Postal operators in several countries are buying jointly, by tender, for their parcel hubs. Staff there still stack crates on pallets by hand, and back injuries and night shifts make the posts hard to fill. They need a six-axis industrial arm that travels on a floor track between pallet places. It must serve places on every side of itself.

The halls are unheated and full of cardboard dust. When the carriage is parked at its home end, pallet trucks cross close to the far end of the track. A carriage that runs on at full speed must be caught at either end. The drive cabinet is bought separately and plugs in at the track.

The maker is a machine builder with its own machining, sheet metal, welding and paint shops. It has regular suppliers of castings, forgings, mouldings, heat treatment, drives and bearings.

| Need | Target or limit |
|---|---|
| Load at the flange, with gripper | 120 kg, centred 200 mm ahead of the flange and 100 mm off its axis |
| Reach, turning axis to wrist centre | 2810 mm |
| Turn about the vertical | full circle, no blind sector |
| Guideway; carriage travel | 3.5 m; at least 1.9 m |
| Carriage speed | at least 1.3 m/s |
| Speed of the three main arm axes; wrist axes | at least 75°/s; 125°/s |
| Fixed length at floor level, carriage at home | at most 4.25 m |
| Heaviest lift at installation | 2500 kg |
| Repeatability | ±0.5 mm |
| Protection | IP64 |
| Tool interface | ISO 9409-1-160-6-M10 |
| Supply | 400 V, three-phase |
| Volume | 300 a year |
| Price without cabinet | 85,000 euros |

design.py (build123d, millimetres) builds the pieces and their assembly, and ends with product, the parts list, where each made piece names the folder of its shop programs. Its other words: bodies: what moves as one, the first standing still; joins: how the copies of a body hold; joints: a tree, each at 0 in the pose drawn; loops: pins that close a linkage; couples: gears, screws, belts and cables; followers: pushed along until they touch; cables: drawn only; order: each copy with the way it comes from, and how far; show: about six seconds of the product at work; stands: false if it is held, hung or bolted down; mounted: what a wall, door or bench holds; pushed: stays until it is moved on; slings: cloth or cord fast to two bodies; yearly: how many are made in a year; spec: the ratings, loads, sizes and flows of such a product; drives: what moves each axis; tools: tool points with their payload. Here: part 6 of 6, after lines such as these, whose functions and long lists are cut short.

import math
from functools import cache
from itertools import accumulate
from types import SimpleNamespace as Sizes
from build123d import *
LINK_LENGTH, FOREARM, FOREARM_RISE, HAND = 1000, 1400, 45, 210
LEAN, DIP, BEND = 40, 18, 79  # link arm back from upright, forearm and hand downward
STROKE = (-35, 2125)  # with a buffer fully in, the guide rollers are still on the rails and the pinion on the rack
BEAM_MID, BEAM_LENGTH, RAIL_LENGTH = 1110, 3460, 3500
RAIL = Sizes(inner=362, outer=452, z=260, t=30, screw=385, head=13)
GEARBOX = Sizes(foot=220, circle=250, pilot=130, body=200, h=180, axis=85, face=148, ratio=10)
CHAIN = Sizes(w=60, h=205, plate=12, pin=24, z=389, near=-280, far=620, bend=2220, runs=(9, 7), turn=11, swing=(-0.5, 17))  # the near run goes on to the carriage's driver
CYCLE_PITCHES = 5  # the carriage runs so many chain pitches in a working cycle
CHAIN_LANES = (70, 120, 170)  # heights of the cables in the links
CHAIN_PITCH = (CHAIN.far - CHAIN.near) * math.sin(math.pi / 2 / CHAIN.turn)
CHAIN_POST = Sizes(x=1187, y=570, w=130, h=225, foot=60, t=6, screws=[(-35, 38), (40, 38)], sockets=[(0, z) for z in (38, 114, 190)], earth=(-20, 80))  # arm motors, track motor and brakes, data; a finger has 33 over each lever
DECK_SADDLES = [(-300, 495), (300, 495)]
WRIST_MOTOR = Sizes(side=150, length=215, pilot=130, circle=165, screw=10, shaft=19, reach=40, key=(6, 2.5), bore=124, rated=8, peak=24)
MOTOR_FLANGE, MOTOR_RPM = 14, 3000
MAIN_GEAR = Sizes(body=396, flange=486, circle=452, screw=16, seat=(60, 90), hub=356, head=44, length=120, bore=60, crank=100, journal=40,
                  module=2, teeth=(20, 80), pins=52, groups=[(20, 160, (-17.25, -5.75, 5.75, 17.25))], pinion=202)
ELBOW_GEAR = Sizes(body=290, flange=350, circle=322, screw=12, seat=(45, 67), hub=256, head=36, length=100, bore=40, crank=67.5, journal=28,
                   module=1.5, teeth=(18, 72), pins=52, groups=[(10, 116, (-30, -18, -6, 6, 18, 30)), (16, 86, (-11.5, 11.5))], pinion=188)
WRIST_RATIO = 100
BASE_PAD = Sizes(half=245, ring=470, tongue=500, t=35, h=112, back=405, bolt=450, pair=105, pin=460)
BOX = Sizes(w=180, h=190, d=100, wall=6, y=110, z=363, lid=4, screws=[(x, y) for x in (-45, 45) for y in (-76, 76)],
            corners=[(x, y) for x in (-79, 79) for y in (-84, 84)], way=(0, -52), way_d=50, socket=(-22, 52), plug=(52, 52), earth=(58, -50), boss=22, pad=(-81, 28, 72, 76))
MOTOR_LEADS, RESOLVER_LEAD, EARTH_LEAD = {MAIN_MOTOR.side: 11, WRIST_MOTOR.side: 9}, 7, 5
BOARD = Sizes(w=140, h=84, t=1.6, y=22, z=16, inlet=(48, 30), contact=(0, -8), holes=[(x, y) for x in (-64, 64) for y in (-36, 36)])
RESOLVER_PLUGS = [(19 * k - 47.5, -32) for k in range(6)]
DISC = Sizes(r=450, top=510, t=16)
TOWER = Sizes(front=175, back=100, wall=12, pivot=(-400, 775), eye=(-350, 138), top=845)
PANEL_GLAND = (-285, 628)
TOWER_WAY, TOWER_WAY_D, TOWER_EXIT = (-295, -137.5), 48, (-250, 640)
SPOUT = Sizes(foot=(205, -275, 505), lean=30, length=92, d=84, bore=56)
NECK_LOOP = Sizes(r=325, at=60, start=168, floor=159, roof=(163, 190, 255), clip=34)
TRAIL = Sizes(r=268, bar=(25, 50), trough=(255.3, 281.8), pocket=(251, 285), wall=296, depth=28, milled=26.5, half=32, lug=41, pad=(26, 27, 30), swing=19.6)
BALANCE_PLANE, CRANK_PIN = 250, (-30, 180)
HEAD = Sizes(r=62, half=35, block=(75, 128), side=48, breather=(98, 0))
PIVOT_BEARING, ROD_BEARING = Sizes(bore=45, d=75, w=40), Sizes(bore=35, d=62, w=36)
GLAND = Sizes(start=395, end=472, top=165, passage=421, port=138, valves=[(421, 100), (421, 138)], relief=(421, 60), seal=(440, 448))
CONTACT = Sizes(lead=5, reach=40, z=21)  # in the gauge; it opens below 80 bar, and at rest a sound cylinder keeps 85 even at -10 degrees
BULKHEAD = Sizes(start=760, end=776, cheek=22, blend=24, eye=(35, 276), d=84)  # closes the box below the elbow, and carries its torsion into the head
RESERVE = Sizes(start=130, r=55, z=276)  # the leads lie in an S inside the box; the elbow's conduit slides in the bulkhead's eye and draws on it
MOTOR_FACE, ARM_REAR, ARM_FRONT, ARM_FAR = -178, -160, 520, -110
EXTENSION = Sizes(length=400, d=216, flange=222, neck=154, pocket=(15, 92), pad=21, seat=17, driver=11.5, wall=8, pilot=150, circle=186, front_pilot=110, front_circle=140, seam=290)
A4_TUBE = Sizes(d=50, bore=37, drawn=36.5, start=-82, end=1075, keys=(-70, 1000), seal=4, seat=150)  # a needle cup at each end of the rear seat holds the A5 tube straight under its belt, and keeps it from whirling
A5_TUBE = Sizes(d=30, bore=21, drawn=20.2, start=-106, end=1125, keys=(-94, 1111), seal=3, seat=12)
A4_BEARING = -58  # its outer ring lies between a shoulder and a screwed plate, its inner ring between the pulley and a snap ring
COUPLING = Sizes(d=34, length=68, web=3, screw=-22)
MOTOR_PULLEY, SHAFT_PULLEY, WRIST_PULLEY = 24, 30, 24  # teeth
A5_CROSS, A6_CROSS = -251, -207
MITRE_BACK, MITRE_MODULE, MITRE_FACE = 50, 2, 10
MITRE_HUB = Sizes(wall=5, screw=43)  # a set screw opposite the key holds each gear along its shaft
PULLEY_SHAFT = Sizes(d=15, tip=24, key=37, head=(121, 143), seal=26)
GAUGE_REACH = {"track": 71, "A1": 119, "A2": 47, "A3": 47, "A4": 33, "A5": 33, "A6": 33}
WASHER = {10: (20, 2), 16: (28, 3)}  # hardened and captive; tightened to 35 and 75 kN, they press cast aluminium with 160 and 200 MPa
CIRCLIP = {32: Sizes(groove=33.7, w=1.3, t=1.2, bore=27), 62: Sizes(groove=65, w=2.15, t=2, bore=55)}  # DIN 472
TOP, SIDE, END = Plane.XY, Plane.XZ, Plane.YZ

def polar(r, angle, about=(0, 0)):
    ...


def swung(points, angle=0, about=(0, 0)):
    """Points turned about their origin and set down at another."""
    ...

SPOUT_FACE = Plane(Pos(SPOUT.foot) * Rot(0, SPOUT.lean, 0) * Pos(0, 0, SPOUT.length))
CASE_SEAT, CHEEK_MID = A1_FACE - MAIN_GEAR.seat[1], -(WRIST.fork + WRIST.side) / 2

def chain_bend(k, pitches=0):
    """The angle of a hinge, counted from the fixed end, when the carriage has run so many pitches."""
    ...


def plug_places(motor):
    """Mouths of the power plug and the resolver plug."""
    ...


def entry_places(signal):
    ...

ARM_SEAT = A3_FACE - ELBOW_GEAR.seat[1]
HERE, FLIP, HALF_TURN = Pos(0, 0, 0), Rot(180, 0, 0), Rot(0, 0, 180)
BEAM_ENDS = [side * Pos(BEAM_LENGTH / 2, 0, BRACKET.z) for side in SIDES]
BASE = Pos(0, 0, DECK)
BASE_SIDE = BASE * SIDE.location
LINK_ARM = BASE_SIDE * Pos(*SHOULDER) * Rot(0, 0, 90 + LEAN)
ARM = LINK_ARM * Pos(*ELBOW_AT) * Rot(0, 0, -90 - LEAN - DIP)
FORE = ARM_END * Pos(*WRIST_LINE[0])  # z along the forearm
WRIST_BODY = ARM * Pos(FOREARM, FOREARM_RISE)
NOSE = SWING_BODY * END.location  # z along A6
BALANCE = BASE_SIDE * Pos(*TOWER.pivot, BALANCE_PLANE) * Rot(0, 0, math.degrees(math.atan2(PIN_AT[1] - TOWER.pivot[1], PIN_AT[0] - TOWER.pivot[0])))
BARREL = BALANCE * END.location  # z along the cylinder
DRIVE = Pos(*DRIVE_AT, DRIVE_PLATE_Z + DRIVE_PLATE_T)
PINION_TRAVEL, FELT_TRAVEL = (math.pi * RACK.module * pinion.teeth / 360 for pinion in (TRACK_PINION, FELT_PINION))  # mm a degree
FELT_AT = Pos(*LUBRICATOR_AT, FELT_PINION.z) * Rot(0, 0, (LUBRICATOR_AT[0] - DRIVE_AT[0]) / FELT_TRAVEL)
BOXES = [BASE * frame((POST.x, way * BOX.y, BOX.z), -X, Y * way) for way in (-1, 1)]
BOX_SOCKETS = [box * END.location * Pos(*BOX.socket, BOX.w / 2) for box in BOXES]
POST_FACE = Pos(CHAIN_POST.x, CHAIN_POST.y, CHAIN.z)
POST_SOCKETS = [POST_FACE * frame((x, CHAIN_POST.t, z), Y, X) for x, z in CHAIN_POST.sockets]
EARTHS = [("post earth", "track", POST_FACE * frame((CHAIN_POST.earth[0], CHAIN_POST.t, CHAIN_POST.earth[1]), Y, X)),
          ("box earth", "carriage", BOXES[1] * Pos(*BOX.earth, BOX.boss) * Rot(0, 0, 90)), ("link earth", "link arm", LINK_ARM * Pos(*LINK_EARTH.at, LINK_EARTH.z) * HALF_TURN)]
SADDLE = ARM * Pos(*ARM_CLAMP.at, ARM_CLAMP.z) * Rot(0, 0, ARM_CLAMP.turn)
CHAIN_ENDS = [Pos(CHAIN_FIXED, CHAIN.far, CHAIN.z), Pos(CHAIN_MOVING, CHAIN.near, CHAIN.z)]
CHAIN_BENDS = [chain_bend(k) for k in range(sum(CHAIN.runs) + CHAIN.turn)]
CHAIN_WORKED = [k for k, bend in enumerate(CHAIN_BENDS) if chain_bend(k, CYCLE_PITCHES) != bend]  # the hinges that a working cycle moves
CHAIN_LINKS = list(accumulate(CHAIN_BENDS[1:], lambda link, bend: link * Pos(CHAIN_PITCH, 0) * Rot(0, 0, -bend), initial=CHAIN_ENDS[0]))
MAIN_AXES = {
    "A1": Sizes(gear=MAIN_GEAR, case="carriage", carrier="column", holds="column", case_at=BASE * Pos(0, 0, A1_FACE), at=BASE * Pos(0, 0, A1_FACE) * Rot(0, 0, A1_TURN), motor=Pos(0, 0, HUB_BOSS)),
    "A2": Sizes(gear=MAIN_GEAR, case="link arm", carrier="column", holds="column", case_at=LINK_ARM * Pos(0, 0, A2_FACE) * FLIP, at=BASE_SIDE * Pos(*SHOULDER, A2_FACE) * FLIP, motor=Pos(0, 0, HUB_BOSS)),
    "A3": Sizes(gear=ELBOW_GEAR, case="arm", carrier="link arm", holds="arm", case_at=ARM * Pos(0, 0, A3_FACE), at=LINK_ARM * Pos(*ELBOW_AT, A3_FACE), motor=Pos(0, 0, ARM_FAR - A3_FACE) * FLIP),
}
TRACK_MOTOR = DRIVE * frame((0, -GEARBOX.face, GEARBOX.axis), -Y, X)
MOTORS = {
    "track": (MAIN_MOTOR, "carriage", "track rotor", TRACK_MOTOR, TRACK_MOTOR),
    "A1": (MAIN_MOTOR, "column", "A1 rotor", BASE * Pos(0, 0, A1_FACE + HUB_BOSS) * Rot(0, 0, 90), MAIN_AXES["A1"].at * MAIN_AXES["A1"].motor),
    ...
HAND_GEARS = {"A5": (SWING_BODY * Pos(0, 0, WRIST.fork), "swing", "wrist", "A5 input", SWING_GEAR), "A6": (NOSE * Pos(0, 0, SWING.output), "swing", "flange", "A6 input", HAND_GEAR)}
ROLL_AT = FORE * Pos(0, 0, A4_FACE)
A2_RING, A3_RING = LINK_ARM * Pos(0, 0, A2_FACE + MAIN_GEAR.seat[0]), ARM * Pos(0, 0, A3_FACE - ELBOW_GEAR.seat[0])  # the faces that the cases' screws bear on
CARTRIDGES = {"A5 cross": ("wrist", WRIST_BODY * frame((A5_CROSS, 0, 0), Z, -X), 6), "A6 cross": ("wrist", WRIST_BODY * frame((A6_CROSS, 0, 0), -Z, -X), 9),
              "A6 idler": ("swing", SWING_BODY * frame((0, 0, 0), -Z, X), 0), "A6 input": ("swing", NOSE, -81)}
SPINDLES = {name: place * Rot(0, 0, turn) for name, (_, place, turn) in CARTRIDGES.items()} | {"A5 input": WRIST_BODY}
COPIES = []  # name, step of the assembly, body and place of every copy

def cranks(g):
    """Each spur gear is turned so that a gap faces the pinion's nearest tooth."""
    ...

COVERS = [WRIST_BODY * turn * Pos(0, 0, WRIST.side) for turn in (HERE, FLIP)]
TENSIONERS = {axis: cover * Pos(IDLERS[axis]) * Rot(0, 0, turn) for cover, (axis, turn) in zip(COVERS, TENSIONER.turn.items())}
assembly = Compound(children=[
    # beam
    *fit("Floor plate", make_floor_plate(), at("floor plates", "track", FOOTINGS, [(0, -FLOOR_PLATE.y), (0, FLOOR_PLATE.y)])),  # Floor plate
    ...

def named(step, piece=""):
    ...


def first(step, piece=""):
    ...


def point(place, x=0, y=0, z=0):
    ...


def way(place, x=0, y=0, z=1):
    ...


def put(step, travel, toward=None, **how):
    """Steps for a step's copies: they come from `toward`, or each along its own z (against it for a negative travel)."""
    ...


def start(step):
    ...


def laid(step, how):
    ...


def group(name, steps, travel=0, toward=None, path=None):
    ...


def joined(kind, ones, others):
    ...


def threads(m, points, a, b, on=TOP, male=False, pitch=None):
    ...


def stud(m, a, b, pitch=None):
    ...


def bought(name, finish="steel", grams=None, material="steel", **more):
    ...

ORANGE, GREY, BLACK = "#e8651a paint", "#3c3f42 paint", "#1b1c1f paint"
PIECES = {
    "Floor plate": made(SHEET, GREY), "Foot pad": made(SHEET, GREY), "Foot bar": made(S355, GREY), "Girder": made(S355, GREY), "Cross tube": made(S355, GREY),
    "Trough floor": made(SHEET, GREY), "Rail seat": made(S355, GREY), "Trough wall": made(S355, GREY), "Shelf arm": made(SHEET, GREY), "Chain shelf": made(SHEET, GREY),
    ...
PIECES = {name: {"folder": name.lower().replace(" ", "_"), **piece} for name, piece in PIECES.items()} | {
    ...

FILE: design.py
    **{name: bought(f"circlip DIN 472 {d}x{CIRCLIP[d].t}", "blackened steel", material="spring steel", flexible=True) for name, d in (("Rod circlip", ROD_BEARING.d), ("Cap circlip", 32))},
    "A4 snap ring": bought(f"round wire circlip DIN 7993 A{A4_TUBE.d}", "blackened steel", material="spring steel", flexible=True),
    "Accumulator": bought("diaphragm accumulator 3.5 l, 250 bar, with sealing ring", BLACK, 10000, threads=stud(20, 0, -14)), "Pressure gauge": bought("pressure gauge 63, 0 to 250 bar, with a contact that opens below 80 bar, and sealing ring", "stainless steel", 250, threads=stud(12, 0, -12)),
    **{f"{name} {part}": bought(what) for part in ("inner", "outer") for name, what in (
        ("Pivot bearing", "sealed locating roller bearing SL04 5009-PP, 45x75x40"), ("Rod bearing", "sealed locating roller bearing SL04 5007-PP, 35x62x36"), ("A4 shaft bearing", "ball bearing 61910-2RS, 50x72x12"),
        ("A5 shaft bearing", "ball bearing 61906-2RS, 30x47x9"), ("Small bearing", "ball bearing 6002-2RS, clearance C4, 15x32x9"), ("Swing bearing", "ball bearing 61817-2RS, clearance C3, 85x110x13"))},
    "Large needle cup": bought("needle bearing HK 3012"), "Small needle cup": bought("needle bearing HK 1512"),
    "Large key": bought("parallel key DIN 6885-3 8x5x18"), "Small key": bought("parallel key DIN 6885 5x5x20"),
    "Steady bush": bought("oiled sintered bush 15x20x20", "bronze", material="sintered bronze"),

    **{name: bought("flanged idler pulley HTD 8M, 22 teeth, for a 20 mm belt, on a hub 7 eccentric") for name in ("Tensioner hub", "Tensioner roller")},
    "A4 motor pulley": bought("flanged pulley HTD 8M, 24 teeth, bore 19, long hub"), "A5 motor pulley": bought("flanged pulley HTD 8M, 24 teeth, bore 19"),
    "Shaft coupling": bought("keyed plug-in shaft coupling 19/15", threads=threads(5, [(0, COUPLING.screw)], -COUPLING.d / 2, -WRIST_MOTOR.shaft / 2, END)),
    **{name: bought(f"high-torque toothed belt {size} with aramid cord, 50 N a mm of width", "black rubber", material="rubber CR") for name, size in (("Motor belt", "544-8M-15"), ("A5 belt", "696-8M-20"), ("A6 belt", "608-8M-20"))},
    **{f"{name} mitre gear": bought(f"hardened mitre gear, module 2, {teeth} teeth, bore {bore}", threads=threads(5, [(0, MITRE_HUB.screw)], -bore / 2 - MITRE_HUB.wall, -bore / 2, END))
       for name, teeth, bore in (("A5 shaft", 30, A5_TUBE.d), ("A5 cross", 30, PULLEY_SHAFT.d), ("A6", 20, PULLEY_SHAFT.d))},
    "Set screw": {"bought": "ISO4026 M5x5"},
    **{c.piece: {"bought": "ISO4762 " + c.piece.split()[-1], "finish": ORANGE if c.body not in ("track", "track pinion", "carriage", "cylinder", "flange") else "blackened steel"} for c in COPIES if c.piece.startswith("Cap screw")},
    **{f"Washer screw M{m}x{length}": bought(f"cap screw M{m}x{length}, grade 12.9, with captive hardened washer {WASHER[m][0]}x{WASHER[m][1]}", ORANGE, threads=stud(m, 0, WASHER[m][1] - length))
       for m, length in ((10, 30), (10, 40), (10, 60), (16, 45), (16, 60), (16, 100))},
}


def hinge(name, on, place, moves=None, axis=(0, 0, 1), **more):
    return {"name": name, "type": "hinge", "on": on, "moves": moves or name, "at": point(place), "axis": way(place, *axis), **more}


def chain_hinge(k):
    """Its range is what the pegs allow a free link; between the guides a link bends only as the loop rolls over it."""
    swing = [round(end - CHAIN_BENDS[k], 2) for end in CHAIN.swing]
    return hinge(f"chain {k + 1}", f"chain {k}" if k else "track", CHAIN_LINKS[k], axis=(0, 0, -1), range=swing, **({"limp": True} if k in CHAIN_WORKED else {}))


ACROSS = (0, 0, -1)  # in a side frame: a positive turn lowers the hand
JOINTS = [  # the controller ends the ranges; a buffer stands just past each end of the track, A1, A2, A3 and A5
    {"name": "track", "type": "slide", "on": "track", "moves": "carriage", "at": [0, 0, RAIL.z + RAIL.t / 2], "axis": [1, 0, 0], "range": list(STROKE)},
    hinge("A1", "carriage", MAIN_AXES["A1"].at, "column", range=[-185, 185]),
    hinge("trailing stop", "carriage", BASE * Pos(0, 0, CASE_SEAT), range=[-TRAIL.swing, TRAIL.swing]),
    hinge("A2", "column", A2_RING, "link arm", ACROSS, range=[LEAN - 40, LEAN + 93]),
    hinge("A3", "link arm", ARM * Pos(0, 0, ARM_SEAT), "arm", ACROSS, range=[-210 - LEAN - DIP, 58 - LEAN - DIP]),
    hinge("A4", "arm", ROLL_AT, "wrist", range=[-350, 350]),
    hinge("A5", "wrist", WRIST_BODY, "swing", ACROSS, range=[-120 - BEND, 120 - BEND]),
    hinge("A6", "swing", HAND_GEARS["A6"][0], "flange", range=[-350, 350]),
    hinge("cylinder", "column", BALANCE),
    {"name": "piston", "type": "slide", "on": "cylinder", "moves": "piston", "at": point(BARREL, z=GLAND.end), "axis": way(BARREL), "range": [-62, 150]},
    *[chain_hinge(k) for k in range(len(CHAIN_LINKS))],
    hinge("track pinion", "carriage", DRIVE), hinge("felt pinion", "carriage", FELT_AT), hinge("track rotor", "carriage", TRACK_MOTOR),
    *[hinge(f"{axis} rotor", MOTORS[axis][1], MOTORS[axis][4]) for axis in ("A1", "A2", "A3", "A4", "A5")],
    *[hinge(body, MAIN_AXES[body[:2]].carrier, place) for g in (MAIN_GEAR, ELBOW_GEAR) for _, body, place in cranks(g)],
    hinge("A4 shaft", "arm", FORE * Pos(0, 0, A4_BEARING)),
    # these two shafts also run in the arm, so their motors turn with A4, and A6's with A5 as well; each couple names one drive only
    *[hinge(name, "wrist", WRIST_BODY * Pos(x, 0), axis=(-1, 0, 0)) for name, x in (("A5 shaft", A5_CROSS), ("A6 shaft", A6_CROSS))],
    *[hinge(f"{axis} tensioner", "wrist", place * Pos(0, 0, 10)) for axis, place in TENSIONERS.items()],
    *[hinge(name, CARTRIDGES[name][0] if name in CARTRIDGES else "wrist", place * Pos(0, 0, MITRE_BACK)) for name, place in SPINDLES.items()],
]


def couple(follows, drive, ratio, a, b, **more):
    return {"follows": follows, "drive": drive, **({"ratio": ratio} if ratio else {}), "between": [a, b], **more}


def main_ratio(axis):
    g = MAIN_AXES[axis].gear
    return g.pins * g.teeth[1] / g.teeth[0] + (axis == "A3")  # one more where the motor sits on the case


COUPLES = [
    couple("track pinion", "track", 1 / PINION_TRAVEL, "Track pinion-1", "Rack-1"), couple("felt pinion", "track", 1 / FELT_TRAVEL, "Felt pinion-1", "Rack-1"),
    couple("track rotor", "track pinion", GEARBOX.ratio, "Track gearbox input-1", "Track gearbox output-1", unit=True),
    *[couple(f"{axis} crank {k + 1}", axis, sense * MAIN_AXES[axis].gear.pins, crank, first(f"{axis} reducer", "carrier" if axis == "A1" else "case"), unit=True)
      for axis, sense in (("A1", -1), ("A2", 1), ("A3", -1)) for k, crank in enumerate(named(f"{axis} reducer", "crank"))],
    *[couple(f"{axis} rotor", f"{axis} crank 1", sense * main_ratio(axis) / MAIN_AXES[axis].gear.pins, first(f"{axis} pinion"), first(f"{axis} reducer", "crank")) for axis, sense in (("A1", -1), ("A2", -1), ("A3", 1))],
    *[couple(body, axis, sense * WRIST_RATIO, first(f"{axis} reducer", "input"), first(f"{axis} reducer", "case" if axis == "A5" else "output"), unit=True) for body, axis, sense in (("A4 shaft", "A4", -1), ("A5 input", "A5", 1), ("A6 input", "A6", -1))],
    couple("A4 rotor", "A4 shaft", None, "A4 motor pulley-1", "A4 pulley-1", belt="Motor belt-1"),
    couple("A5 cross", "A5 input", None, first("A5 cross shaft"), first("A5 input shaft"), belt="A5 belt-1"),
    couple("A5 shaft", "A5 cross", -1, first("A5 shaft gear"), first("A5 cross gear")),
    couple("A5 rotor", "A5 shaft", None, "A5 motor pulley-1", "A5 pulley-1", belt="Motor belt-2"),
    couple("A6 idler", "A6 input", -1, first("A6 idler gear"), first("A6 input gear")),
    couple("A6 cross", "A6 idler", None, first("A6 cross shaft"), first("A6 idler shaft"), belt="A6 belt-1"),
    couple("A6 shaft", "A6 cross", -1, first("A6 shaft gear"), first("A6 cross gear")),
    *[couple(f"{axis} tensioner", f"{axis} cross", None, roller, first(f"{axis} cross shaft"), belt=f"{axis} belt-1") for axis, roller in zip(TENSIONERS, named("tensioners", "roller"))],
]


def drive(axis, ratio, efficiency, limits=(math.inf, math.inf), **more):
    """Ratings from the motor and its gearing, no higher than the reducer bears."""
    motor, unit = MOTORS[axis][0], 1000 * math.pi / 180 if axis == "track" else 1
    rated, peak = (min(round(torque * ratio * unit * efficiency, -1), limit) for torque, limit in zip((motor.rated, motor.peak), limits))
    return {"joint": axis, "by": [first(f"{axis} motor", "stator"), first(f"{axis} motor", "rotor")], "rated": rated, "peak": peak, "speed": int(MOTOR_RPM * 6 / ratio), "brake": True, **more}


BELTED = WRIST_RATIO * SHAFT_PULLEY / MOTOR_PULLEY
DRIVES = [drive("track", GEARBOX.ratio / PINION_TRAVEL, 0.88), drive("A1", main_ratio("A1"), 0.8), drive("A2", main_ratio("A2"), 0.8), drive("A3", main_ratio("A3"), 0.8, (3200, 7800)),
          drive("A4", BELTED, 0.75, (1300, 1800)), drive("A5", BELTED, 0.75, (600, 1500), **{"with": "A4"}),
          drive("A6", WRIST_RATIO, 0.7, (400, 1000), **{"with": "A4"})]  # and with A5

JOINS = [
    *joined("weld", named("foot pads"), named("floor plates")),
    *[join for girder in named("girders") for step in ("cross tubes", "foot bars") for join in joined("weld", [girder], named(step))],
    *[join for k in (0, 1) for step in ("girders", "trough walls") for join in joined("weld", named("rail seats")[k::2], named(step))], *joined("weld", named("trough floor"), named("cross tubes")),
    *joined("weld", named("shelf arms"), named("girders")[:1]), *joined("weld", named("shelf arms"), named("chain shelf")),
    *joined("weld", named("shelf wall"), named("chain shelf")),
    *joined("weld", named("bracket pads"), [f"Rail seat-{k}" for k in (2, 3, 4, 1)]), *joined("weld", named("bracket pads"), [f"Trough wall-{k}" for k in (1, 2, 2, 1)]),
    *joined("weld", named("drum band"), named("drum cover")),  # spot welds
    *[join for a, b, piece in (
        ("bracket dowels", "bracket pads", ""), ("slat dowels", "tray bar", ""), ("base pins", "carriage", ""), ("track pinion", "gearbox", "output"), *[(f"{axis} pinion", f"{axis} motor", "rotor") for axis in ("A1", "A2", "A3", "A4", "A5")],
        ("pinion seal", "arm housing", ""), ("piston seal", "piston", ""), ("pivot pin", "column", ""), ("pivot cap", "cylinder head", ""), ("cylinder head", "pivot bearing", "outer"), ("rod eye", "rod bearing", "outer"),
        ("rod pin", "link arm", ""), ("rod pin", "rod bearing", "inner"), ("A3 caps", "A3 reducer", "carrier"),
        ("A4 shaft", "A4 shaft bearing", "inner"), ("A5 shaft", "A5 shaft bearing", "inner"),
        ("A4 inner cup", "A4 shaft", ""), ("A4 cups", "A4 shaft", ""), ("A5 cups", "A5 shaft", ""), ("A4 pulley", "A4 shaft", ""), ("A5 pulley", "A5 shaft", ""),
        ("A5 shaft gear", "A5 shaft", ""), ("A6 shaft gear", "A6 shaft", ""), ("gear cap", "cap bearing", "outer"),
        ("wrist body", "swing bearing", "outer"), ("A6 idler cartridge", "swing bearing", "inner"), ("A5 input seal", "wrist body", ""),
        ("A6 shaft", "cap bearing", "inner"), ("bearing cap", "gear cap", ""), ("plate dowels", "arm housing", ""), ("forearm dowel", "arm housing", ""), ("flange dowel", "tool flange", ""),
        ("extension plugs", "extension", ""), ("roll shaft seal", "roll housing", ""), ("A4 tube seal", "A4 shaft", ""), ("A5 tube seal", "A5 shaft", ""),
        *[(f"{name} seal", f"{name} cartridge", "") for name in CARTRIDGES if name != "A6 input"],
        *[(f"{axis} notch", holder, "") for axis, holder in (("A1", "base"), ("A2", "link arm"), ("A3", "A3 stop"), ("A4", "wrist body"), ("A5", "wrist body"), ("A6", "tool flange"))],
        *[(f"{name} gear", f"{name} shaft", "") for name in CARTRIDGES],
        *[(f"{name} {seat}", f"{name} {end} bearing", piece) for name in CARTRIDGES for end in ("inner", "outer") for seat, piece in (("cartridge", "outer"), ("shaft", "inner"))],
    ) for join in joined("press", named(a), named(b, piece))],
    *joined("press", named("track notch"), named("cover strips")[:1]), *joined("glue", named("glide strip"), named("cover strips")[1:]),
    *[join for a, b in (("steadies", "A5 shaft"), ("A1 pads", "base"), ("A2 pad", "A2 stop"), ("A3 pads", "A3 stop"), ("A5 pads", "wrist body")) for join in joined("glue", named(a), named(b))],
    *joined("snap", named("rod circlip"), named("rod eye")), *joined("snap", named("cap circlip"), named("gear cap")), *joined("snap", named("A4 snap ring"), named("A4 shaft")), *joined("clamp", named("hose clamp"), named("bellows")),
    *joined("snap", named("grommet"), named("panel")), *joined("snap", named("box entries"), named("rear post")), *joined("snap", named("column entry"), named("column")), *joined("tie", named("bellows"), named("rod bush") + named("piston rod")),
]


def motor_steps(axis, travel=260):
    """A motor goes in with its pinion or pulley on it."""
    place = MOTORS[axis][3]
    return [*group(f"{axis} motor", [*start(f"{axis} motor"), *put(f"{axis} pinion", -70)], travel, way(place)), *put(f"{axis} motor screws", 330)]


def reducer_steps(axis, travel):
    """A reducer goes in with the O-ring on its pilot."""
    return group(f"{axis} reducer", [*start(f"{axis} reducer"), *laid(f"{axis} case ring", "opened")], travel, way(MAIN_AXES[axis].case_at))


def cartridge_steps(name, travel):
    """The outer bearing is pressed on to the shaft first. Both go in under a forked drift on its outer ring, while a sleeve backs both rings of the inner bearing."""
    spindle = group(f"{name} spindle", [*start(f"{name} shaft"), *put(f"{name} outer bearing", -100)], 100, way(CARTRIDGES[name][1]))
    steps = [*start(f"{name} cartridge"), *put(f"{name} seal", -30), *put(f"{name} inner bearing", 20), *spindle, *put(f"{name} key", 60), *put(f"{name} gear", -40), *put(f"{name} set screw", 20)]
    return [*group(name, steps + (put("A6 reducer key", 60) if name == "A6 input" else []), travel, way(CARTRIDGES[name][1])), *put(f"{name} screws", travel)]


def sidestepped(step, travel, aside):
    """Screws that are brought in from the side, and then run in."""
    return [{"put": [c.name], "path": [way(c.place, z=travel), [round(v, 3) for v in aside(c)]]} for c in COPIES if c.step == step]


def laid_key(step, travel):
    """Laid in through an open end of the forearm."""
    return [{"put": [c.name], "path": [way(c.place, z=4), way(FORE, z=travel)]} for c in COPIES if c.step == step]


UP, AHEAD, BEHIND, NEAR, FAR = [0, 0, 1], way(FORE), way(FORE, z=-1), [0, -1, 0], [0, 1, 0]
ORDER = [
    *start("floor plates"), *put("foot pads", 50),
    *group("beam", [*start("foot bars"), *put("girders", 200), *put("cross tubes", 200), *put("shelf arms", 300, FAR), *put("trough floor", 100), *put("rail seats", 50), *put("trough walls", 50),
                    *put("bracket pads", 150), *put("chain shelf", 50), *put("shelf wall", 50)], 100, UP),
    *put("girder screw", 30), *put("foot washers", 50), *put("foot bolts", 60), *put("jack nuts", 50), *put("jack screws", 70),
    *put("rails", 160), *put("rail screws", 160), *put("rack", 160), *put("rack screws", 160), *put("cover strips", 30), *put("strip screws", 30), *put("chain guide", 30), *put("guide screws", 40), *put("glide strip", 20), *put("track notch", 30),
    *group("carriage", [*start("carriage"), *put("track rollers", -100), *put("roller washers", 50), *put("roller nuts", 50), *put("guide rollers", -70), *put("guide washers", 50), *put("guide nuts", 50),
                        *put("wipers", 150, [0, 0, -1]), *put("wiper screws", 30), *put("skirt screws", 30)], 1300, [-1, 0, 0]),
    *group("track drive", [*start("drive plate"), *put("lubricator", -30), *group("gearbox", [*start("gearbox"), *put("track pinion", -60), *put("pinion washer", 20), *put("pinion screw", 40)], 180, UP), *put("gearbox screws", 200), *put("track motor", 80), *put("track motor screws", 330)],
           path=[[0, -9.5, 0], [150, 0, 0], [0, -30, 0], [0, 0, 300]]),
    *put("drive screws", 70), *group("chain tray", [*start("tray bar"), *put("slat dowels", -30), *put("tray slats", -30), *put("slat screws", 40)], path=[[30, 0, 0], [0, 0, 300]]), *put("tray screws", 60),
    *put("chain driver", 150, [1, 0, 0]), *put("chain driver screws", 70),
    *[step for k, (bracket, buffer, end) in enumerate(zip(named("buffer brackets"), put("track buffers", 30), BEAM_ENDS))
      for step in group(f"track stop {k + 1}", [{"put": [bracket]}, *put("buffer post", 40)[k:], buffer], 450, way(end, 1, 0, 0))],
    *[{"put": [c.name], "from": way(c.place, 1, 0, 0), "travel": 300} for c in COPIES if c.step == "bracket shims"],
    *[{"put": [c.name], "path": [way(c.place, z=135), [math.copysign(100, c.place.position.X - BEAM_MID), 0, 0], [0, 0, 100]]} for c in COPIES if c.step in ("bracket dowels", "bracket screws")],
    *put("chain post", 50), *put("post screws", 250), *put("track socket", 50), *put("track socket screws", 100), *put("post earth", 20), *put("post earth screw", 30),
    *put("fixed bracket", 300), *put("chain screws", 250), *put("moving bracket", 300), *put("driver screws", 250), *laid("chain", "opened"),
    *put("base pins", 50), *put("base", 120), *put("base washers", 120), *put("base bolts", 120), *put("carriage eye", 40), *put("deck saddles", 30), *put("deck saddle screws", 80),
    *put("A1 drain", 30), *reducer_steps("A1", 120), *put("A1 case screws", 120), *put("A1 face ring", 20),
    *put("A1 notch", 30), *put("A1 pads", 40, UP), *put("trailing stop", 40), *put("floor clip", 20), *put("floor clip screws", 70),
    *put("rear post", 400), *put("rear post screws", 400), *put("boxes", 30), *put("box screws", 120), *put("box entries", 120), *put("box earth", 100), *put("box earth screw", 100),
    *put("board", 100), *put("board screws", 100), *put("box sockets", 30), *put("socket screws", 40),
    *put("signal sockets", 30), *put("lid seals", 20), *put("lids", 30), *put("lid screws", 30),
    *group("drum", [*start("drum cover"), *put("drum band", 80)], 420, UP), *put("drum screws", 30),
    *group("column", [*start("column"), *put("column entry", 40), *put("roof clip", 20), *put("roof clip screws", 70)], 130, UP), *put("A1 carrier screws", 400), *put("A1 filler", 400), *put("A1 motor ring", 100), *motor_steps("A1"),
    *group("link arm", [*start("link arm"), *reducer_steps("A2", 100), *put("A2 face ring", 20), *put("A2 hidden screws", 100), *put("A2 open screws", 100), *put("range segment", 30), *put("segment screws", 50),
                        *put("A2 stop", 100), *put("A2 stop screws", 120), *put("A2 pad", 10), *put("A2 notch", 30),
                        *put("shoulder buffer", 30), *put("lug screw", 30), *put("link boss screws", 30), *put("link earth", 170), *put("link earth screw", 170)], 220, NEAR),
    *put("A2 carrier screws", 120), *put("A2 plugs", 80), *put("A2 motor ring", 40), *motor_steps("A2"),
    *group("arm", [*start("arm housing"), *put("pinion seal", 100), *reducer_steps("A3", 100), *put("A3 caps", 20), *put("A3 case screws", 70), *put("A3 plug", 80),
                   *put("A3 stop", 60), *put("A3 stop screws", 90), *put("A3 pads", 10), *put("A3 notch", 30), *put("plate dowels", -20), *put("arm boss screws", 30),
                   *put("duct spacers", 30), *put("duct cover", 80), *put("duct screws", 30), *put("conduit saddle", 50), *put("saddle screws", 80)], 100, FAR),
    *put("A3 carrier screws", 80), *motor_steps("A3"),
    *put("forearm dowel", 20), *put("extension", 30),
    *[step for name, travel, z in (("extension screws", 40, EXTENSION.seat), ("extension plugs", 10, EXTENSION.pocket[1]))
      for step in sidestepped(name, travel, lambda c: (c.place.position - Vector(point(FORE, z=ARM_FRONT + z))) * 0.5)],
    *put("roll housing", 30), *put("roll housing screws", 170), *put("roll housing plugs", 20),
    *group("A4 shaft", [*start("A4 shaft"), *put("A4 inner cup", A4_TUBE.seat + 20), *put("A4 cups", 30), *put("A4 tube seal", 20), *put("A4 snap ring", -50), *put("A4 shaft bearing", 50), *put("A4 rear key", 30), *put("bearing plate", 40), *put("A4 pulley", -40)], 1300, BEHIND),
    *put("bearing plate screws", 130), *put("roll shaft seal", 160), *laid_key("A4 front key", 110),
    *put("A4 reducer", 130), *put("A4 case screws", 60), *put("gauge tab", 40), *put("tab screws", 60),
    *group("wrist body", [*start("wrist body"), *put("A4 notch", 30), *put("A5 notch", 30), *put("A5 pads", 20), *put("wrist body plugs", 20)], 30, AHEAD), *put("A4 output screws", 200),
    *group("A5 shaft", [*start("A5 shaft"), *put("steadies", 450), *put("A5 cups", 30), *put("A5 tube seal", 20), *put("A5 shaft bearing", 50), *put("A5 bearing plate", 40), *put("A5 front key", 30), *put("A5 shaft gear", -50), *put("A5 shaft set screw", 20)], 1400, AHEAD),
    *put("A5 plate screws", 160), *laid_key("A5 rear key", -110), *put("A5 pulley", -100),
    *group("A6 shaft", [*start("A6 shaft"), *put("A6 front key", 30), *put("A6 shaft gear", -110), *put("A6 shaft set screw", 20)], 1420, AHEAD),
    *group("gear cap", [*start("gear cap"), *put("cap bearing", 40), *put("cap circlip", 30)], 40, AHEAD), *put("gear cap screws", 40), *put("rod end washer", 30), *put("rod end screw", 40), *put("bearing cap", 20),
    *cartridge_steps("A5 cross", 110), *cartridge_steps("A6 cross", 110),
    *laid_key("A6 rear key", -110),
    *group("motor plate", [*start("motor plate"), *put("slide nuts", 20)], 80, BEHIND), *put("motor plate screws", 40), *motor_steps("A4", 80), *motor_steps("A5", 80),
    *laid("motor belts", "threaded"),  # through the middle opening, with the outer motors slid inward
    *group("A6 motor", [*start("A6 motor"), *put("coupling", -70), *put("coupling screw", 20)], 80, BEHIND), *put("A6 motor screws", 250),
    *put("counterweight", 500, BEHIND), *put("counterweight screws", 110),
    *group("swing", [*start("swing housing"), *put("swing housing plugs", 20), *put("nose screws", 20), *cartridge_steps("A6 input", 200), *put("A6 reducer", 100), *put("A6 case screws", 60), *put("A5 reducer", 80), *put("A5 case screws", 40)], 250, AHEAD),
    *put("A5 output screws", 40),  # tightened once the swing bearing has centred the housing
    *put("A5 input seal", -30), *group("A5 input", [*start("A5 input shaft"), *put("A5 input key", 60)], 110, NEAR),
    *put("A5 input washer", 170), *put("A5 input screw", 170),  # through the seat of the trunnion
    *cartridge_steps("A6 idler", 110), *put("swing bearing", 50),
    *laid("wrist belts", "threaded"),  # the idlers then go in between the runs
    *[{"put": named("tensioners")[k::2], "path": [way(cover, 0, -10, 0), way(cover, z=40)]} for k, cover in enumerate(COVERS)], *put("tensioner screws", 40),
    *put("wrist covers", 40), *put("wrist cover screws", 50),
    *group("tool flange", [*start("tool flange"), *put("flange dowel", -20), *put("A6 notch", 30)], 30, way(NOSE)), *put("flange screws", 50),
    *group("panel", [*start("panel"), *put("grommet", 20)], 20, NEAR), *put("panel screws", 30),
    *group("cylinder", [*start("gland block"), *put("rod seal", -50), *put("rod bush", 50), *put("bush screws", 40), *put("accumulator", 30), *put("gauge", 30), *put("gland plug", 30),
                        *group("piston", [*start("piston rod"), *put("piston", -50), *laid("piston seal", "opened"), *laid("guide bands", "opened")], 300, way(BARREL, z=-1)),
                        *group("tube", [*start("cylinder tube"), *laid("tube seal", "opened")], 300, way(BARREL, z=-1)),
                        *group("head", [*start("cylinder head"), *put("pivot bearing", 70)], 40, way(BARREL, z=-1)),
                        *put("tie rods", 390), *put("tie nuts", 30), *put("valve caps", 30), *put("guard", 150, way(BALANCE, 0, 0, -1)), *put("guard screws", 40), *put("bellows", 200), *put("hose clamp", 100),
                        *group("eye", [*start("rod eye"), *put("rod bearing", 60), *put("rod circlip", 20), *put("rod spacers", 20)], 50, way(BARREL))], path=[way(BARREL, z=-160), [0, -250, 0]]),
    *put("pivot pin", -200), *put("rod pin", 130), *put("pivot washer", 40), *put("pivot screw", 50), *put("pivot cap", 30),
    *put("conduit clamp", 20), *put("clamp screws", 40), *put("access cover", 20), *put("access screws", 20), *put("eye bolts", 40),
    *put("gauge shim", 20), *[step for axis, reach in GAUGE_REACH.items() for step in put(f"{axis} gauge", reach + 5)],
]


def via(body, place, *spots):
    """Points of a cable's way: (x, y, z), or (x, y, z, dx, dy, dz) where its direction is set."""
    return [(body, Vector(point(place, *p[:3])), Vector(way(place, *p[3:])).normalized() if p[3:] else None) for p in spots]


def headings(route):
    return [heading or ((route[min(k + 1, len(route) - 1)][1] - here).normalized() + (here - route[max(k - 1, 0)][1]).normalized()).normalized() if 0 < k < len(route) - 1 or heading
            else (route[k or 1][1] - route[k - 1 if k else 0][1]).normalized() for k, (_, here, heading) in enumerate(route)]


def beside(route, offset):
    """The way of one lead in a bundle that is not twisted."""
    ways = headings(route)
    shifted, side, before = [], Plane((0, 0, 0), z_dir=ways[0]).x_dir, ways[0]
    for (body, here, _), heading in zip(route, ways):
        side, before = side - (before + heading) * (side.dot(heading) / (1 + before.dot(heading))), heading
        shifted.append((body, here + side * offset[0] + heading.cross(side) * offset[1], heading))
    return shifted


def cable(d, route, finish="black rubber"):
    return {"d": d, "finish": finish, "through": [[body, [round(v, 2) for v in here], [round(v, 4) for v in heading]] for (body, here, _), heading in zip(route, headings(route))]}


def plugged(axis, signal, *approach):
    """The last stretch, into a motor's power or resolver plug."""
    motor, body, _, place, _ = MOTORS[axis]
    x, y, z = plug_places(motor)[signal]
    return via(body, place, *[(x + out, y + across, z + along) for out, across, along in approach], (x + 20, y, z, -1, 0, 0), (x, y, z, -1, 0, 0))


def coil(centre, a, b, turns, first_angle, step, advance):
    return via("carriage", HERE, *[(centre[0] + a * math.cos(t), centre[1] + advance * k / 8, centre[2] + b * math.sin(t))
                                   for k in range(round(8 * turns) + 1) for t in [math.radians(first_angle + step * 45 * k)]])


def round_neck(body, z, angles, way):
    return via(body, BASE, *[(*polar(NECK_LOOP.r, angle), z, *polar(1, angle + 90 * way), 0) for angle in angles])


def neck_bend(low, high):
    """The half circle in which the conduit rolls from the base up to the column."""
    r = (high - low) / 2
    spot = lambda t: (angle := NECK_LOOP.at - math.degrees(r * math.sin(t) / NECK_LOOP.r), (*polar(NECK_LOOP.r, angle), low + r - r * math.cos(t), *polar(math.cos(t), angle - 90), math.sin(t)))[1]
    return via("carriage", BASE, spot(math.pi / 4), spot(math.pi / 2)) + via("column", BASE, spot(3 * math.pi / 4))


def lead_place(signal, k):
    """In the bundle the motor leads lie round the earth, and the resolver leads between them."""
    return polar(17.5, 60 * k + 30) if signal else polar(11.5, 60 * k)


def lead_size(signal, axis):
    return RESOLVER_LEAD if signal else MOTOR_LEADS[MOTORS[axis][0].side]


def through_chain(socket, off=0):
    """From one of the three sockets on the post."""
    (x, z), lane = CHAIN_POST.sockets[socket], CHAIN_LANES[socket] + off
    return [*via("track", POST_FACE, (x + 46.5, CHAIN.far - CHAIN_POST.y, z + off, 1, 0, 0)), *via("track", CHAIN_ENDS[0], (-44, 0, min(z, CHAIN.h - 2 * CHAIN.plate - 3) + off, 1, 0, 0)),
            *[spot for k, link in enumerate(CHAIN_LINKS) for spot in via(f"chain {k + 1}", link, (CHAIN_PITCH / 2, 0, lane, 1, 0, 0))], *via("carriage", CHAIN_ENDS[1], (-50, 0, lane, -1, 0, 0))]


def from_box(signal, k):
    """Motor leads start behind the far box's socket, resolver leads on the board in the near box."""
    box, (u, v) = BOXES[not signal], swung(entry_places(signal), 0, BOX.way)[k]
    begin = (RESOLVER_PLUGS[k][0], BOARD.y + RESOLVER_PLUGS[k][1], BOARD.z + BOARD.t + 6, 0, 0, 1) if signal else (BOX.w / 2, BOX.socket[0] + 11 * (k - 2.5), BOX.socket[1], -1, 0, 0)
    middle = ((begin[0] + u) / 2, (begin[1] + v) / 2, 58) if signal else (begin[0] - 35, (begin[1] + v) / 2, begin[2])
    return via("carriage", box, begin, middle, (u, v, 12, 0, 0, -1), (u, v, -10, 0, 0, -1)) + beside(FEEDS[signal], entry_places(signal)[k])


NECK_LOW, NECK_HIGH = BASE_PAD.h + NECK_LOOP.clip, DISC.top - DISC.t - NECK_LOOP.clip
# Seen from the base, and from the column too, the rolling bend moves between -33 and 153 degrees: short of the fixed leads behind the base, and of the arm's leads at the spout.
FEEDS = [via("carriage", BASE, (-312, 76, 362, 0, -0.65, -1), (-328, -15, 222, 0, 0, -1)), via("carriage", BASE, (-335, -100, 272, 0.1, 0.4, -1), (-335, -30, 178, 0, 1, -0.6))]
NECK_CONDUIT = [*round_neck("carriage", NECK_LOW, (NECK_LOOP.start, NECK_LOOP.floor, 135, 110, 85, NECK_LOOP.at), -1), *neck_bend(NECK_LOW, NECK_HIGH),
                *round_neck("column", NECK_HIGH, (NECK_LOOP.at, 85, 110, 135, *NECK_LOOP.roof[:2], 195), 1)]
ROOF_CONDUIT = round_neck("column", NECK_HIGH, (215, 235, NECK_LOOP.roof[2], 275), 1)
COLUMN_WAY = via("column", BASE, (*TOWER_WAY, DISC.top - 6, 0, 0, 1), (*TOWER_WAY, DISC.top + 60, 0, 0, 1), (TOWER_EXIT[0], -TOWER.back + 10, TOWER_EXIT[1], 0.3, 1, 0.2), (-205, 30, 670))
SHOULDER_LOOP = [*via("column", BASE * SPOUT_FACE.location, (0, 0, 30, 0, 0, 1)), *via("column", BASE, (308, -276, 640)), *via("link arm", LINK_ARM, (-116, 150, 279), (-82, 75, 282), (-5, 15, 283), (RESERVE.start, 0, RESERVE.z, 1, 0, 0))]
LINK_WAY = [*NECK_CONDUIT, *ROOF_CONDUIT, *via("column", BASE, (140, -290, NECK_HIGH - 2)), *via("column", BASE * SPOUT_FACE.location, (0, 0, -SPOUT.length - 10, 0, 0, 1)), *SHOULDER_LOOP]
RESERVE_WAY = via("link arm", LINK_ARM, *[(RESERVE.start + x * RESERVE.r, y * RESERVE.r, RESERVE.z, *heading, 0) for x, y, heading in (
    (1, 1, (0, 1)), (2, 2, (1, 0)), (3, 1, (0, -1)), (3, -1, (0, -1)), (4, -2, (1, 0)), (5, -1, (0, 1)))])
# With the arm stretched out the loop is 200 longer; the conduit then still reaches 100 into the box, and the S gives 330.
ELBOW_LOOP = [*via("link arm", LINK_ARM, (BULKHEAD.end - 300, *BULKHEAD.eye, 1, 0, 0), (BULKHEAD.end, *BULKHEAD.eye, 1, 0, 0), (860, 22, 284), (897, -55, 297)),
              *via("arm", ARM, (188, 44, 285), (252, 44, 250), (282, 34, 185)), *via("arm", SADDLE, (-16, 0, 31, 1, 0, 0))]
ARM_WAY = [*LINK_WAY, *RESERVE_WAY, *ELBOW_LOOP, *via("arm", SADDLE, (20, 0, 31, 1, 0, 0)), *via("arm", ARM, (175, 150, 126), (110, 184, 123), (0, 204, 122), (-50, 216, 122), (-88, 246, 118), (-92, 286, 65), (-88, 292, -40), (-90, 272, -135))]

ALONG_DECK = lambda z, out=0: via("carriage", HERE, (940, 230, z - 20), (830, 420 + out, z), *[(x, y + out, z, -1, 0, 0) for x, y in ((600, 490), DECK_SADDLES[1], (120, 522), (-120, 522), DECK_SADDLES[0])])
ROUND_SOCKETS = [box * END.location * Pos(*BOX.plug, BOX.w / 2) for box in BOXES]
POST_LUG, BOX_LUG, LINK_ARM_LUG = (via(body, place, (20, 0, 3, 1, 0, 0)) for _, body, place in EARTHS)
EARTH_GREEN = "#7fae2b plastic"

# Supply, from the controller's cabinet, which is left out, through the three sockets on the chain post:
#   seven servo amplifiers on a 600 V link from 3 x 400 V, fused at 32 A; 14 A rated and 40 A peak for the track and A1 to A3, 5 A and 15 A for A4 to A6;
#   their current limits hold A3, A5 and A6 to what the reducers bear;
#   the stop button there drops their contactor and the brake rail: 24 V 10 A, fused, 1.5 A a brake for the track and A1 to A3 and 0.8 A for the wrist, one output for the track and one for the arm;
#   24 V 0.3 A for the resolver board, which has a fuse of its own; serial data from the board.
# Arm motors: the trunk (19 x 2.5 mm2, shielded) runs from the lowest socket to the far box, the phases of A1 to A3 on 40 A contacts and those of the wrist on 16 A contacts;
#   from there one lead to each motor and brake (4 x 2.5 mm2 for A1 to A3, 4 x 1.5 mm2 for the wrist, each with a brake pair).
# Track motor and brakes: from the middle socket the track motor's lead (4 x 4 mm2 and a brake pair, on 40 A contacts), and the arm's brake cable (4 x 1.5 mm2, two cores a pole) to the far box's round socket, where the six brake pairs end.
# Resolvers and thermistors: one lead of four pairs to each motor. Those of A1 to A6 end on the board in the near box, with the lead of the counterbalance's pressure contact; it reads them and reports a hot motor, low pressure or a broken lead, and the controller then stops the arm;
#   its data cable, and the track motor's own lead, run to the shielded top socket.
# Earth: a stud each on the chain post, in the far box and in the link arm; column, arm and carriage through the earth cores of their motors.
# The near box's power socket is spare, for a tool's lines.
CABLES = [
    cable(24, [*through_chain(0), *coil((1095, -240, 530), 180, 114, 3.75, 180, -1, 85), *ALONG_DECK(482),
               *via("carriage", HERE, (-420, 470, 520), (-535, 350, 690)), *via("carriage", BOX_SOCKETS[1], (0, 75, 50), (0, 20, 50, 0, -1, 0))]),
    cable(12, [*through_chain(2, -8), *coil((1095, -218, 530), 200, 122, 3.75, 180, -1, 85), *ALONG_DECK(501, -5), *via("carriage", HERE, (-430, 450, 490), (-538, 260, 484), (-542, 60, 484, 0, -1, 0), (-542, -110, 486), (-552, -270, 545)),
               *coil((-468, -310, 640), 85, 84, 4, 180, -1, 13), *via("carriage", HERE, (-505, -275, 770)), *via("carriage", ROUND_SOCKETS[0], (0, 0, 90), (0, 0, 55, 0, 0, -1))]),
    cable(8, [*through_chain(1, -9), *coil((1095, -205, 530), 212, 122, 3.75, 180, -1, 85), *ALONG_DECK(499, 8), *via("carriage", HERE, (-405, 475, 545), (-450, 380, 700)), *via("carriage", ROUND_SOCKETS[1], (0, 0, 90), (0, 0, 55, 0, 0, -1))]),
    *[cable(d, [*through_chain(socket, 7), *coil((1095, -230, 530), a, b, 1.75, 180, -1, 85), *plugged("track", signal)], finish)
      for signal, (d, socket, a, b, finish) in enumerate(((14, 1, 158, 93, "black rubber"), (9, 2, 144, 80, "#7a3f8f plastic")))],
    *[cable(lead_size(signal, axis), [*from_box(signal, k), *beside(NECK_CONDUIT, lead_place(signal, k)), *beside(COLUMN_WAY, polar(9, 180 * k + 90 * signal)), *plugged(axis, signal, *approach)])
      for k, (axis, approach) in enumerate((("A1", [(35, 170, 15), (95, 70, 0)]), ("A2", [(330, 0, 50), (150, 0, 10)]))) for signal in (0, 1)],
    *[cable(lead_size(signal, axis), [*from_box(signal, k), *beside(ARM_WAY, lead_place(signal, k)), *plugged(axis, signal, *approach)])
      for k, (axis, approach) in enumerate((("A3", [(75, 0, -5)]), ("A4", [(80, 0, -55)]), ("A5", [(105, -260, -90), (90, -60, -35)]), ("A6", [(85, -70, -55)])), 2) for signal in (0, 1)],
    cable(RESOLVER_LEAD, via("carriage", BOXES[0], (BOX.w / 2 - 12, *BOX.plug, -1, 0, 0), (BOARD.inlet[0] + 6, BOARD.y + BOARD.inlet[1], 46), (BOARD.inlet[0], BOARD.y + BOARD.inlet[1], BOARD.z + BOARD.t + 6, 0, 0, -1))),
    cable(RESOLVER_LEAD, via("carriage", BOXES[1], (BOX.w / 2 - 12, *BOX.plug, -1, 0, 0), (52, 34, 62), (BOX.w / 2, BOX.socket[0] + 38, BOX.socket[1] + 10, 1, 0, 0))),  # the brake pairs
    # The pressure contact's lead hangs in a loop between column and cylinder, long enough for the cylinder's swing, and is tied to a tie rod.
    cable(CONTACT.lead, [*via("carriage", BOXES[0], (BOARD.contact[0], BOARD.y + BOARD.contact[1], BOARD.z + BOARD.t + 6, 0, 0, 1), (0, -25, 72), (*BOX.way, 12, 0, 0, -1), (*BOX.way, -10, 0, 0, -1)), *FEEDS[1],
                         *beside(NECK_CONDUIT, polar(19, 240)), *COLUMN_WAY[:2], *via("column", BASE_SIDE, (*PANEL_GLAND, TOWER.front - 3, 0, 0, 1), (*PANEL_GLAND, TOWER.front + 21, 0, 0, 1), (-280, 590, 262)),
                         *via("cylinder", BALANCE, (165, -56, 44, 1, 0, 0), (230, -44, 44), (GLAND.passage - CONTACT.reach - 25, 0, HEAD.side + CONTACT.z, 1, 0, 0), (GLAND.passage - CONTACT.reach, 0, HEAD.side + CONTACT.z, 1, 0, 0))]),
    cable(EARTH_LEAD, [*POST_LUG, *via("track", POST_SOCKETS[0], (35, -20, 22, 0, 1, 0))], EARTH_GREEN),
    cable(EARTH_LEAD, [*BOX_LUG, *via("carriage", BOXES[1], (BOX.earth[0], 0, 40), (BOX.w / 2, BOX.socket[0] + 38, BOX.socket[1], 1, 0, 0))], EARTH_GREEN),
    cable(EARTH_LEAD, [*BOX_LUG, *via("carriage", BOXES[1], (30, -20, 45), (*BOX.way, 12, 0, 0, -1), (*BOX.way, -10, 0, 0, -1)), *FEEDS[0], *LINK_WAY, *via("link arm", LINK_ARM, (240, 0, 222)),
                       *[(body, here, -heading) for body, here, heading in LINK_ARM_LUG]], EARTH_GREEN),
    *[cable(48, route) for route in (NECK_CONDUIT, ROOF_CONDUIT, SHOULDER_LOOP, ELBOW_LOOP)],  # corrugated conduits round the leads
]


def travel(counts, axes):
    """The carriage runs a chain pitch a step, so the chain's loop rolls on by half a link, while the arm's axes go from one value to another."""
    steps = []
    for done, n in enumerate(counts, 1):
        links = {f"chain {k + 1}": round(chain_bend(k, n) - CHAIN_BENDS[k], 3) for k in CHAIN_WORKED}
        arm = {axis: round(a + (b - a) * done / len(counts), 1) for axis, (a, b) in axes.items()}
        steps.append({"move": {"track": round(n * CHAIN_PITCH, 2), **arm, **links}, "seconds": 0.28, "steady": True})
    return steps


product = {
    "name": "Six-axis industrial arm on a linear track",
    "yearly": 300,
    "pieces": PIECES,
    "bodies": {body: [c.name for c in COPIES if c.body == body] for body in dict.fromkeys(c.body for c in COPIES)},
    "joins": JOINS,
    "joints": JOINTS,
    "loops": [{"between": ["piston", "link arm"], "at": point(LINK_ARM, *CRANK_PIN, BALANCE_PLANE), "axis": FAR},
              {"between": [f"chain {len(CHAIN_LINKS)}", "carriage"], "at": point(CHAIN_ENDS[1]), "axis": UP}],
    "couples": COUPLES,
    "followers": [{"joint": "trailing stop", "between": ["Trailing stop-1", "Column-1"], "pushed": True}],
    "drives": DRIVES,
    "tools": [{"on": "Tool flange-1", "at": point(NOSE, z=HAND), "payload_kg": 120}],
    "slings": [["Bellows-1", "cylinder", "piston"]],  # a bellows, which folds and never comes taut
    "cables": CABLES,
    "order": ORDER,
    "show": [  # one palletising cycle: pick beside the track, carry, turn the load, set it down, return
        {"move": {"A2": 45, "A3": -40, "A5": -5}, "seconds": 1},
        {"move": {"A1": -90, "A2": 85, "A3": -60, "A5": -25}, "seconds": 1.3},
        {"move": {"A2": 50, "A3": -65, "A5": 10}, "seconds": 0.7},
        *travel(range(1, CYCLE_PITCHES + 1), {"A1": (-90, 0), "A4": (0, 90), "A5": (10, -40), "A6": (0, 180)}),
        {"move": {"A1": 70, "A2": 80, "A3": -55, "A4": 0, "A5": -32, "A6": 90}, "seconds": 1.2},
        *travel(range(CYCLE_PITCHES - 1, -1, -1), {"A1": (70, 0), "A2": (80, 0), "A3": (-55, 0), "A5": (-32, 0), "A6": (90, 0)}),
    ],
    "stands": False,
    "mounted": named("floor plates"),
    "spec": {"grams": 2970000, "volts": 400, "ip": 64, "mates": [["Tool flange-1", "PCD 160"]],  # arm 1120 kg and track 1850 kg
             "loads": [{"on": "Tool flange-1", "newtons": 1180}, {"in": "Cylinder tube-1", "bar": 200}]},
}
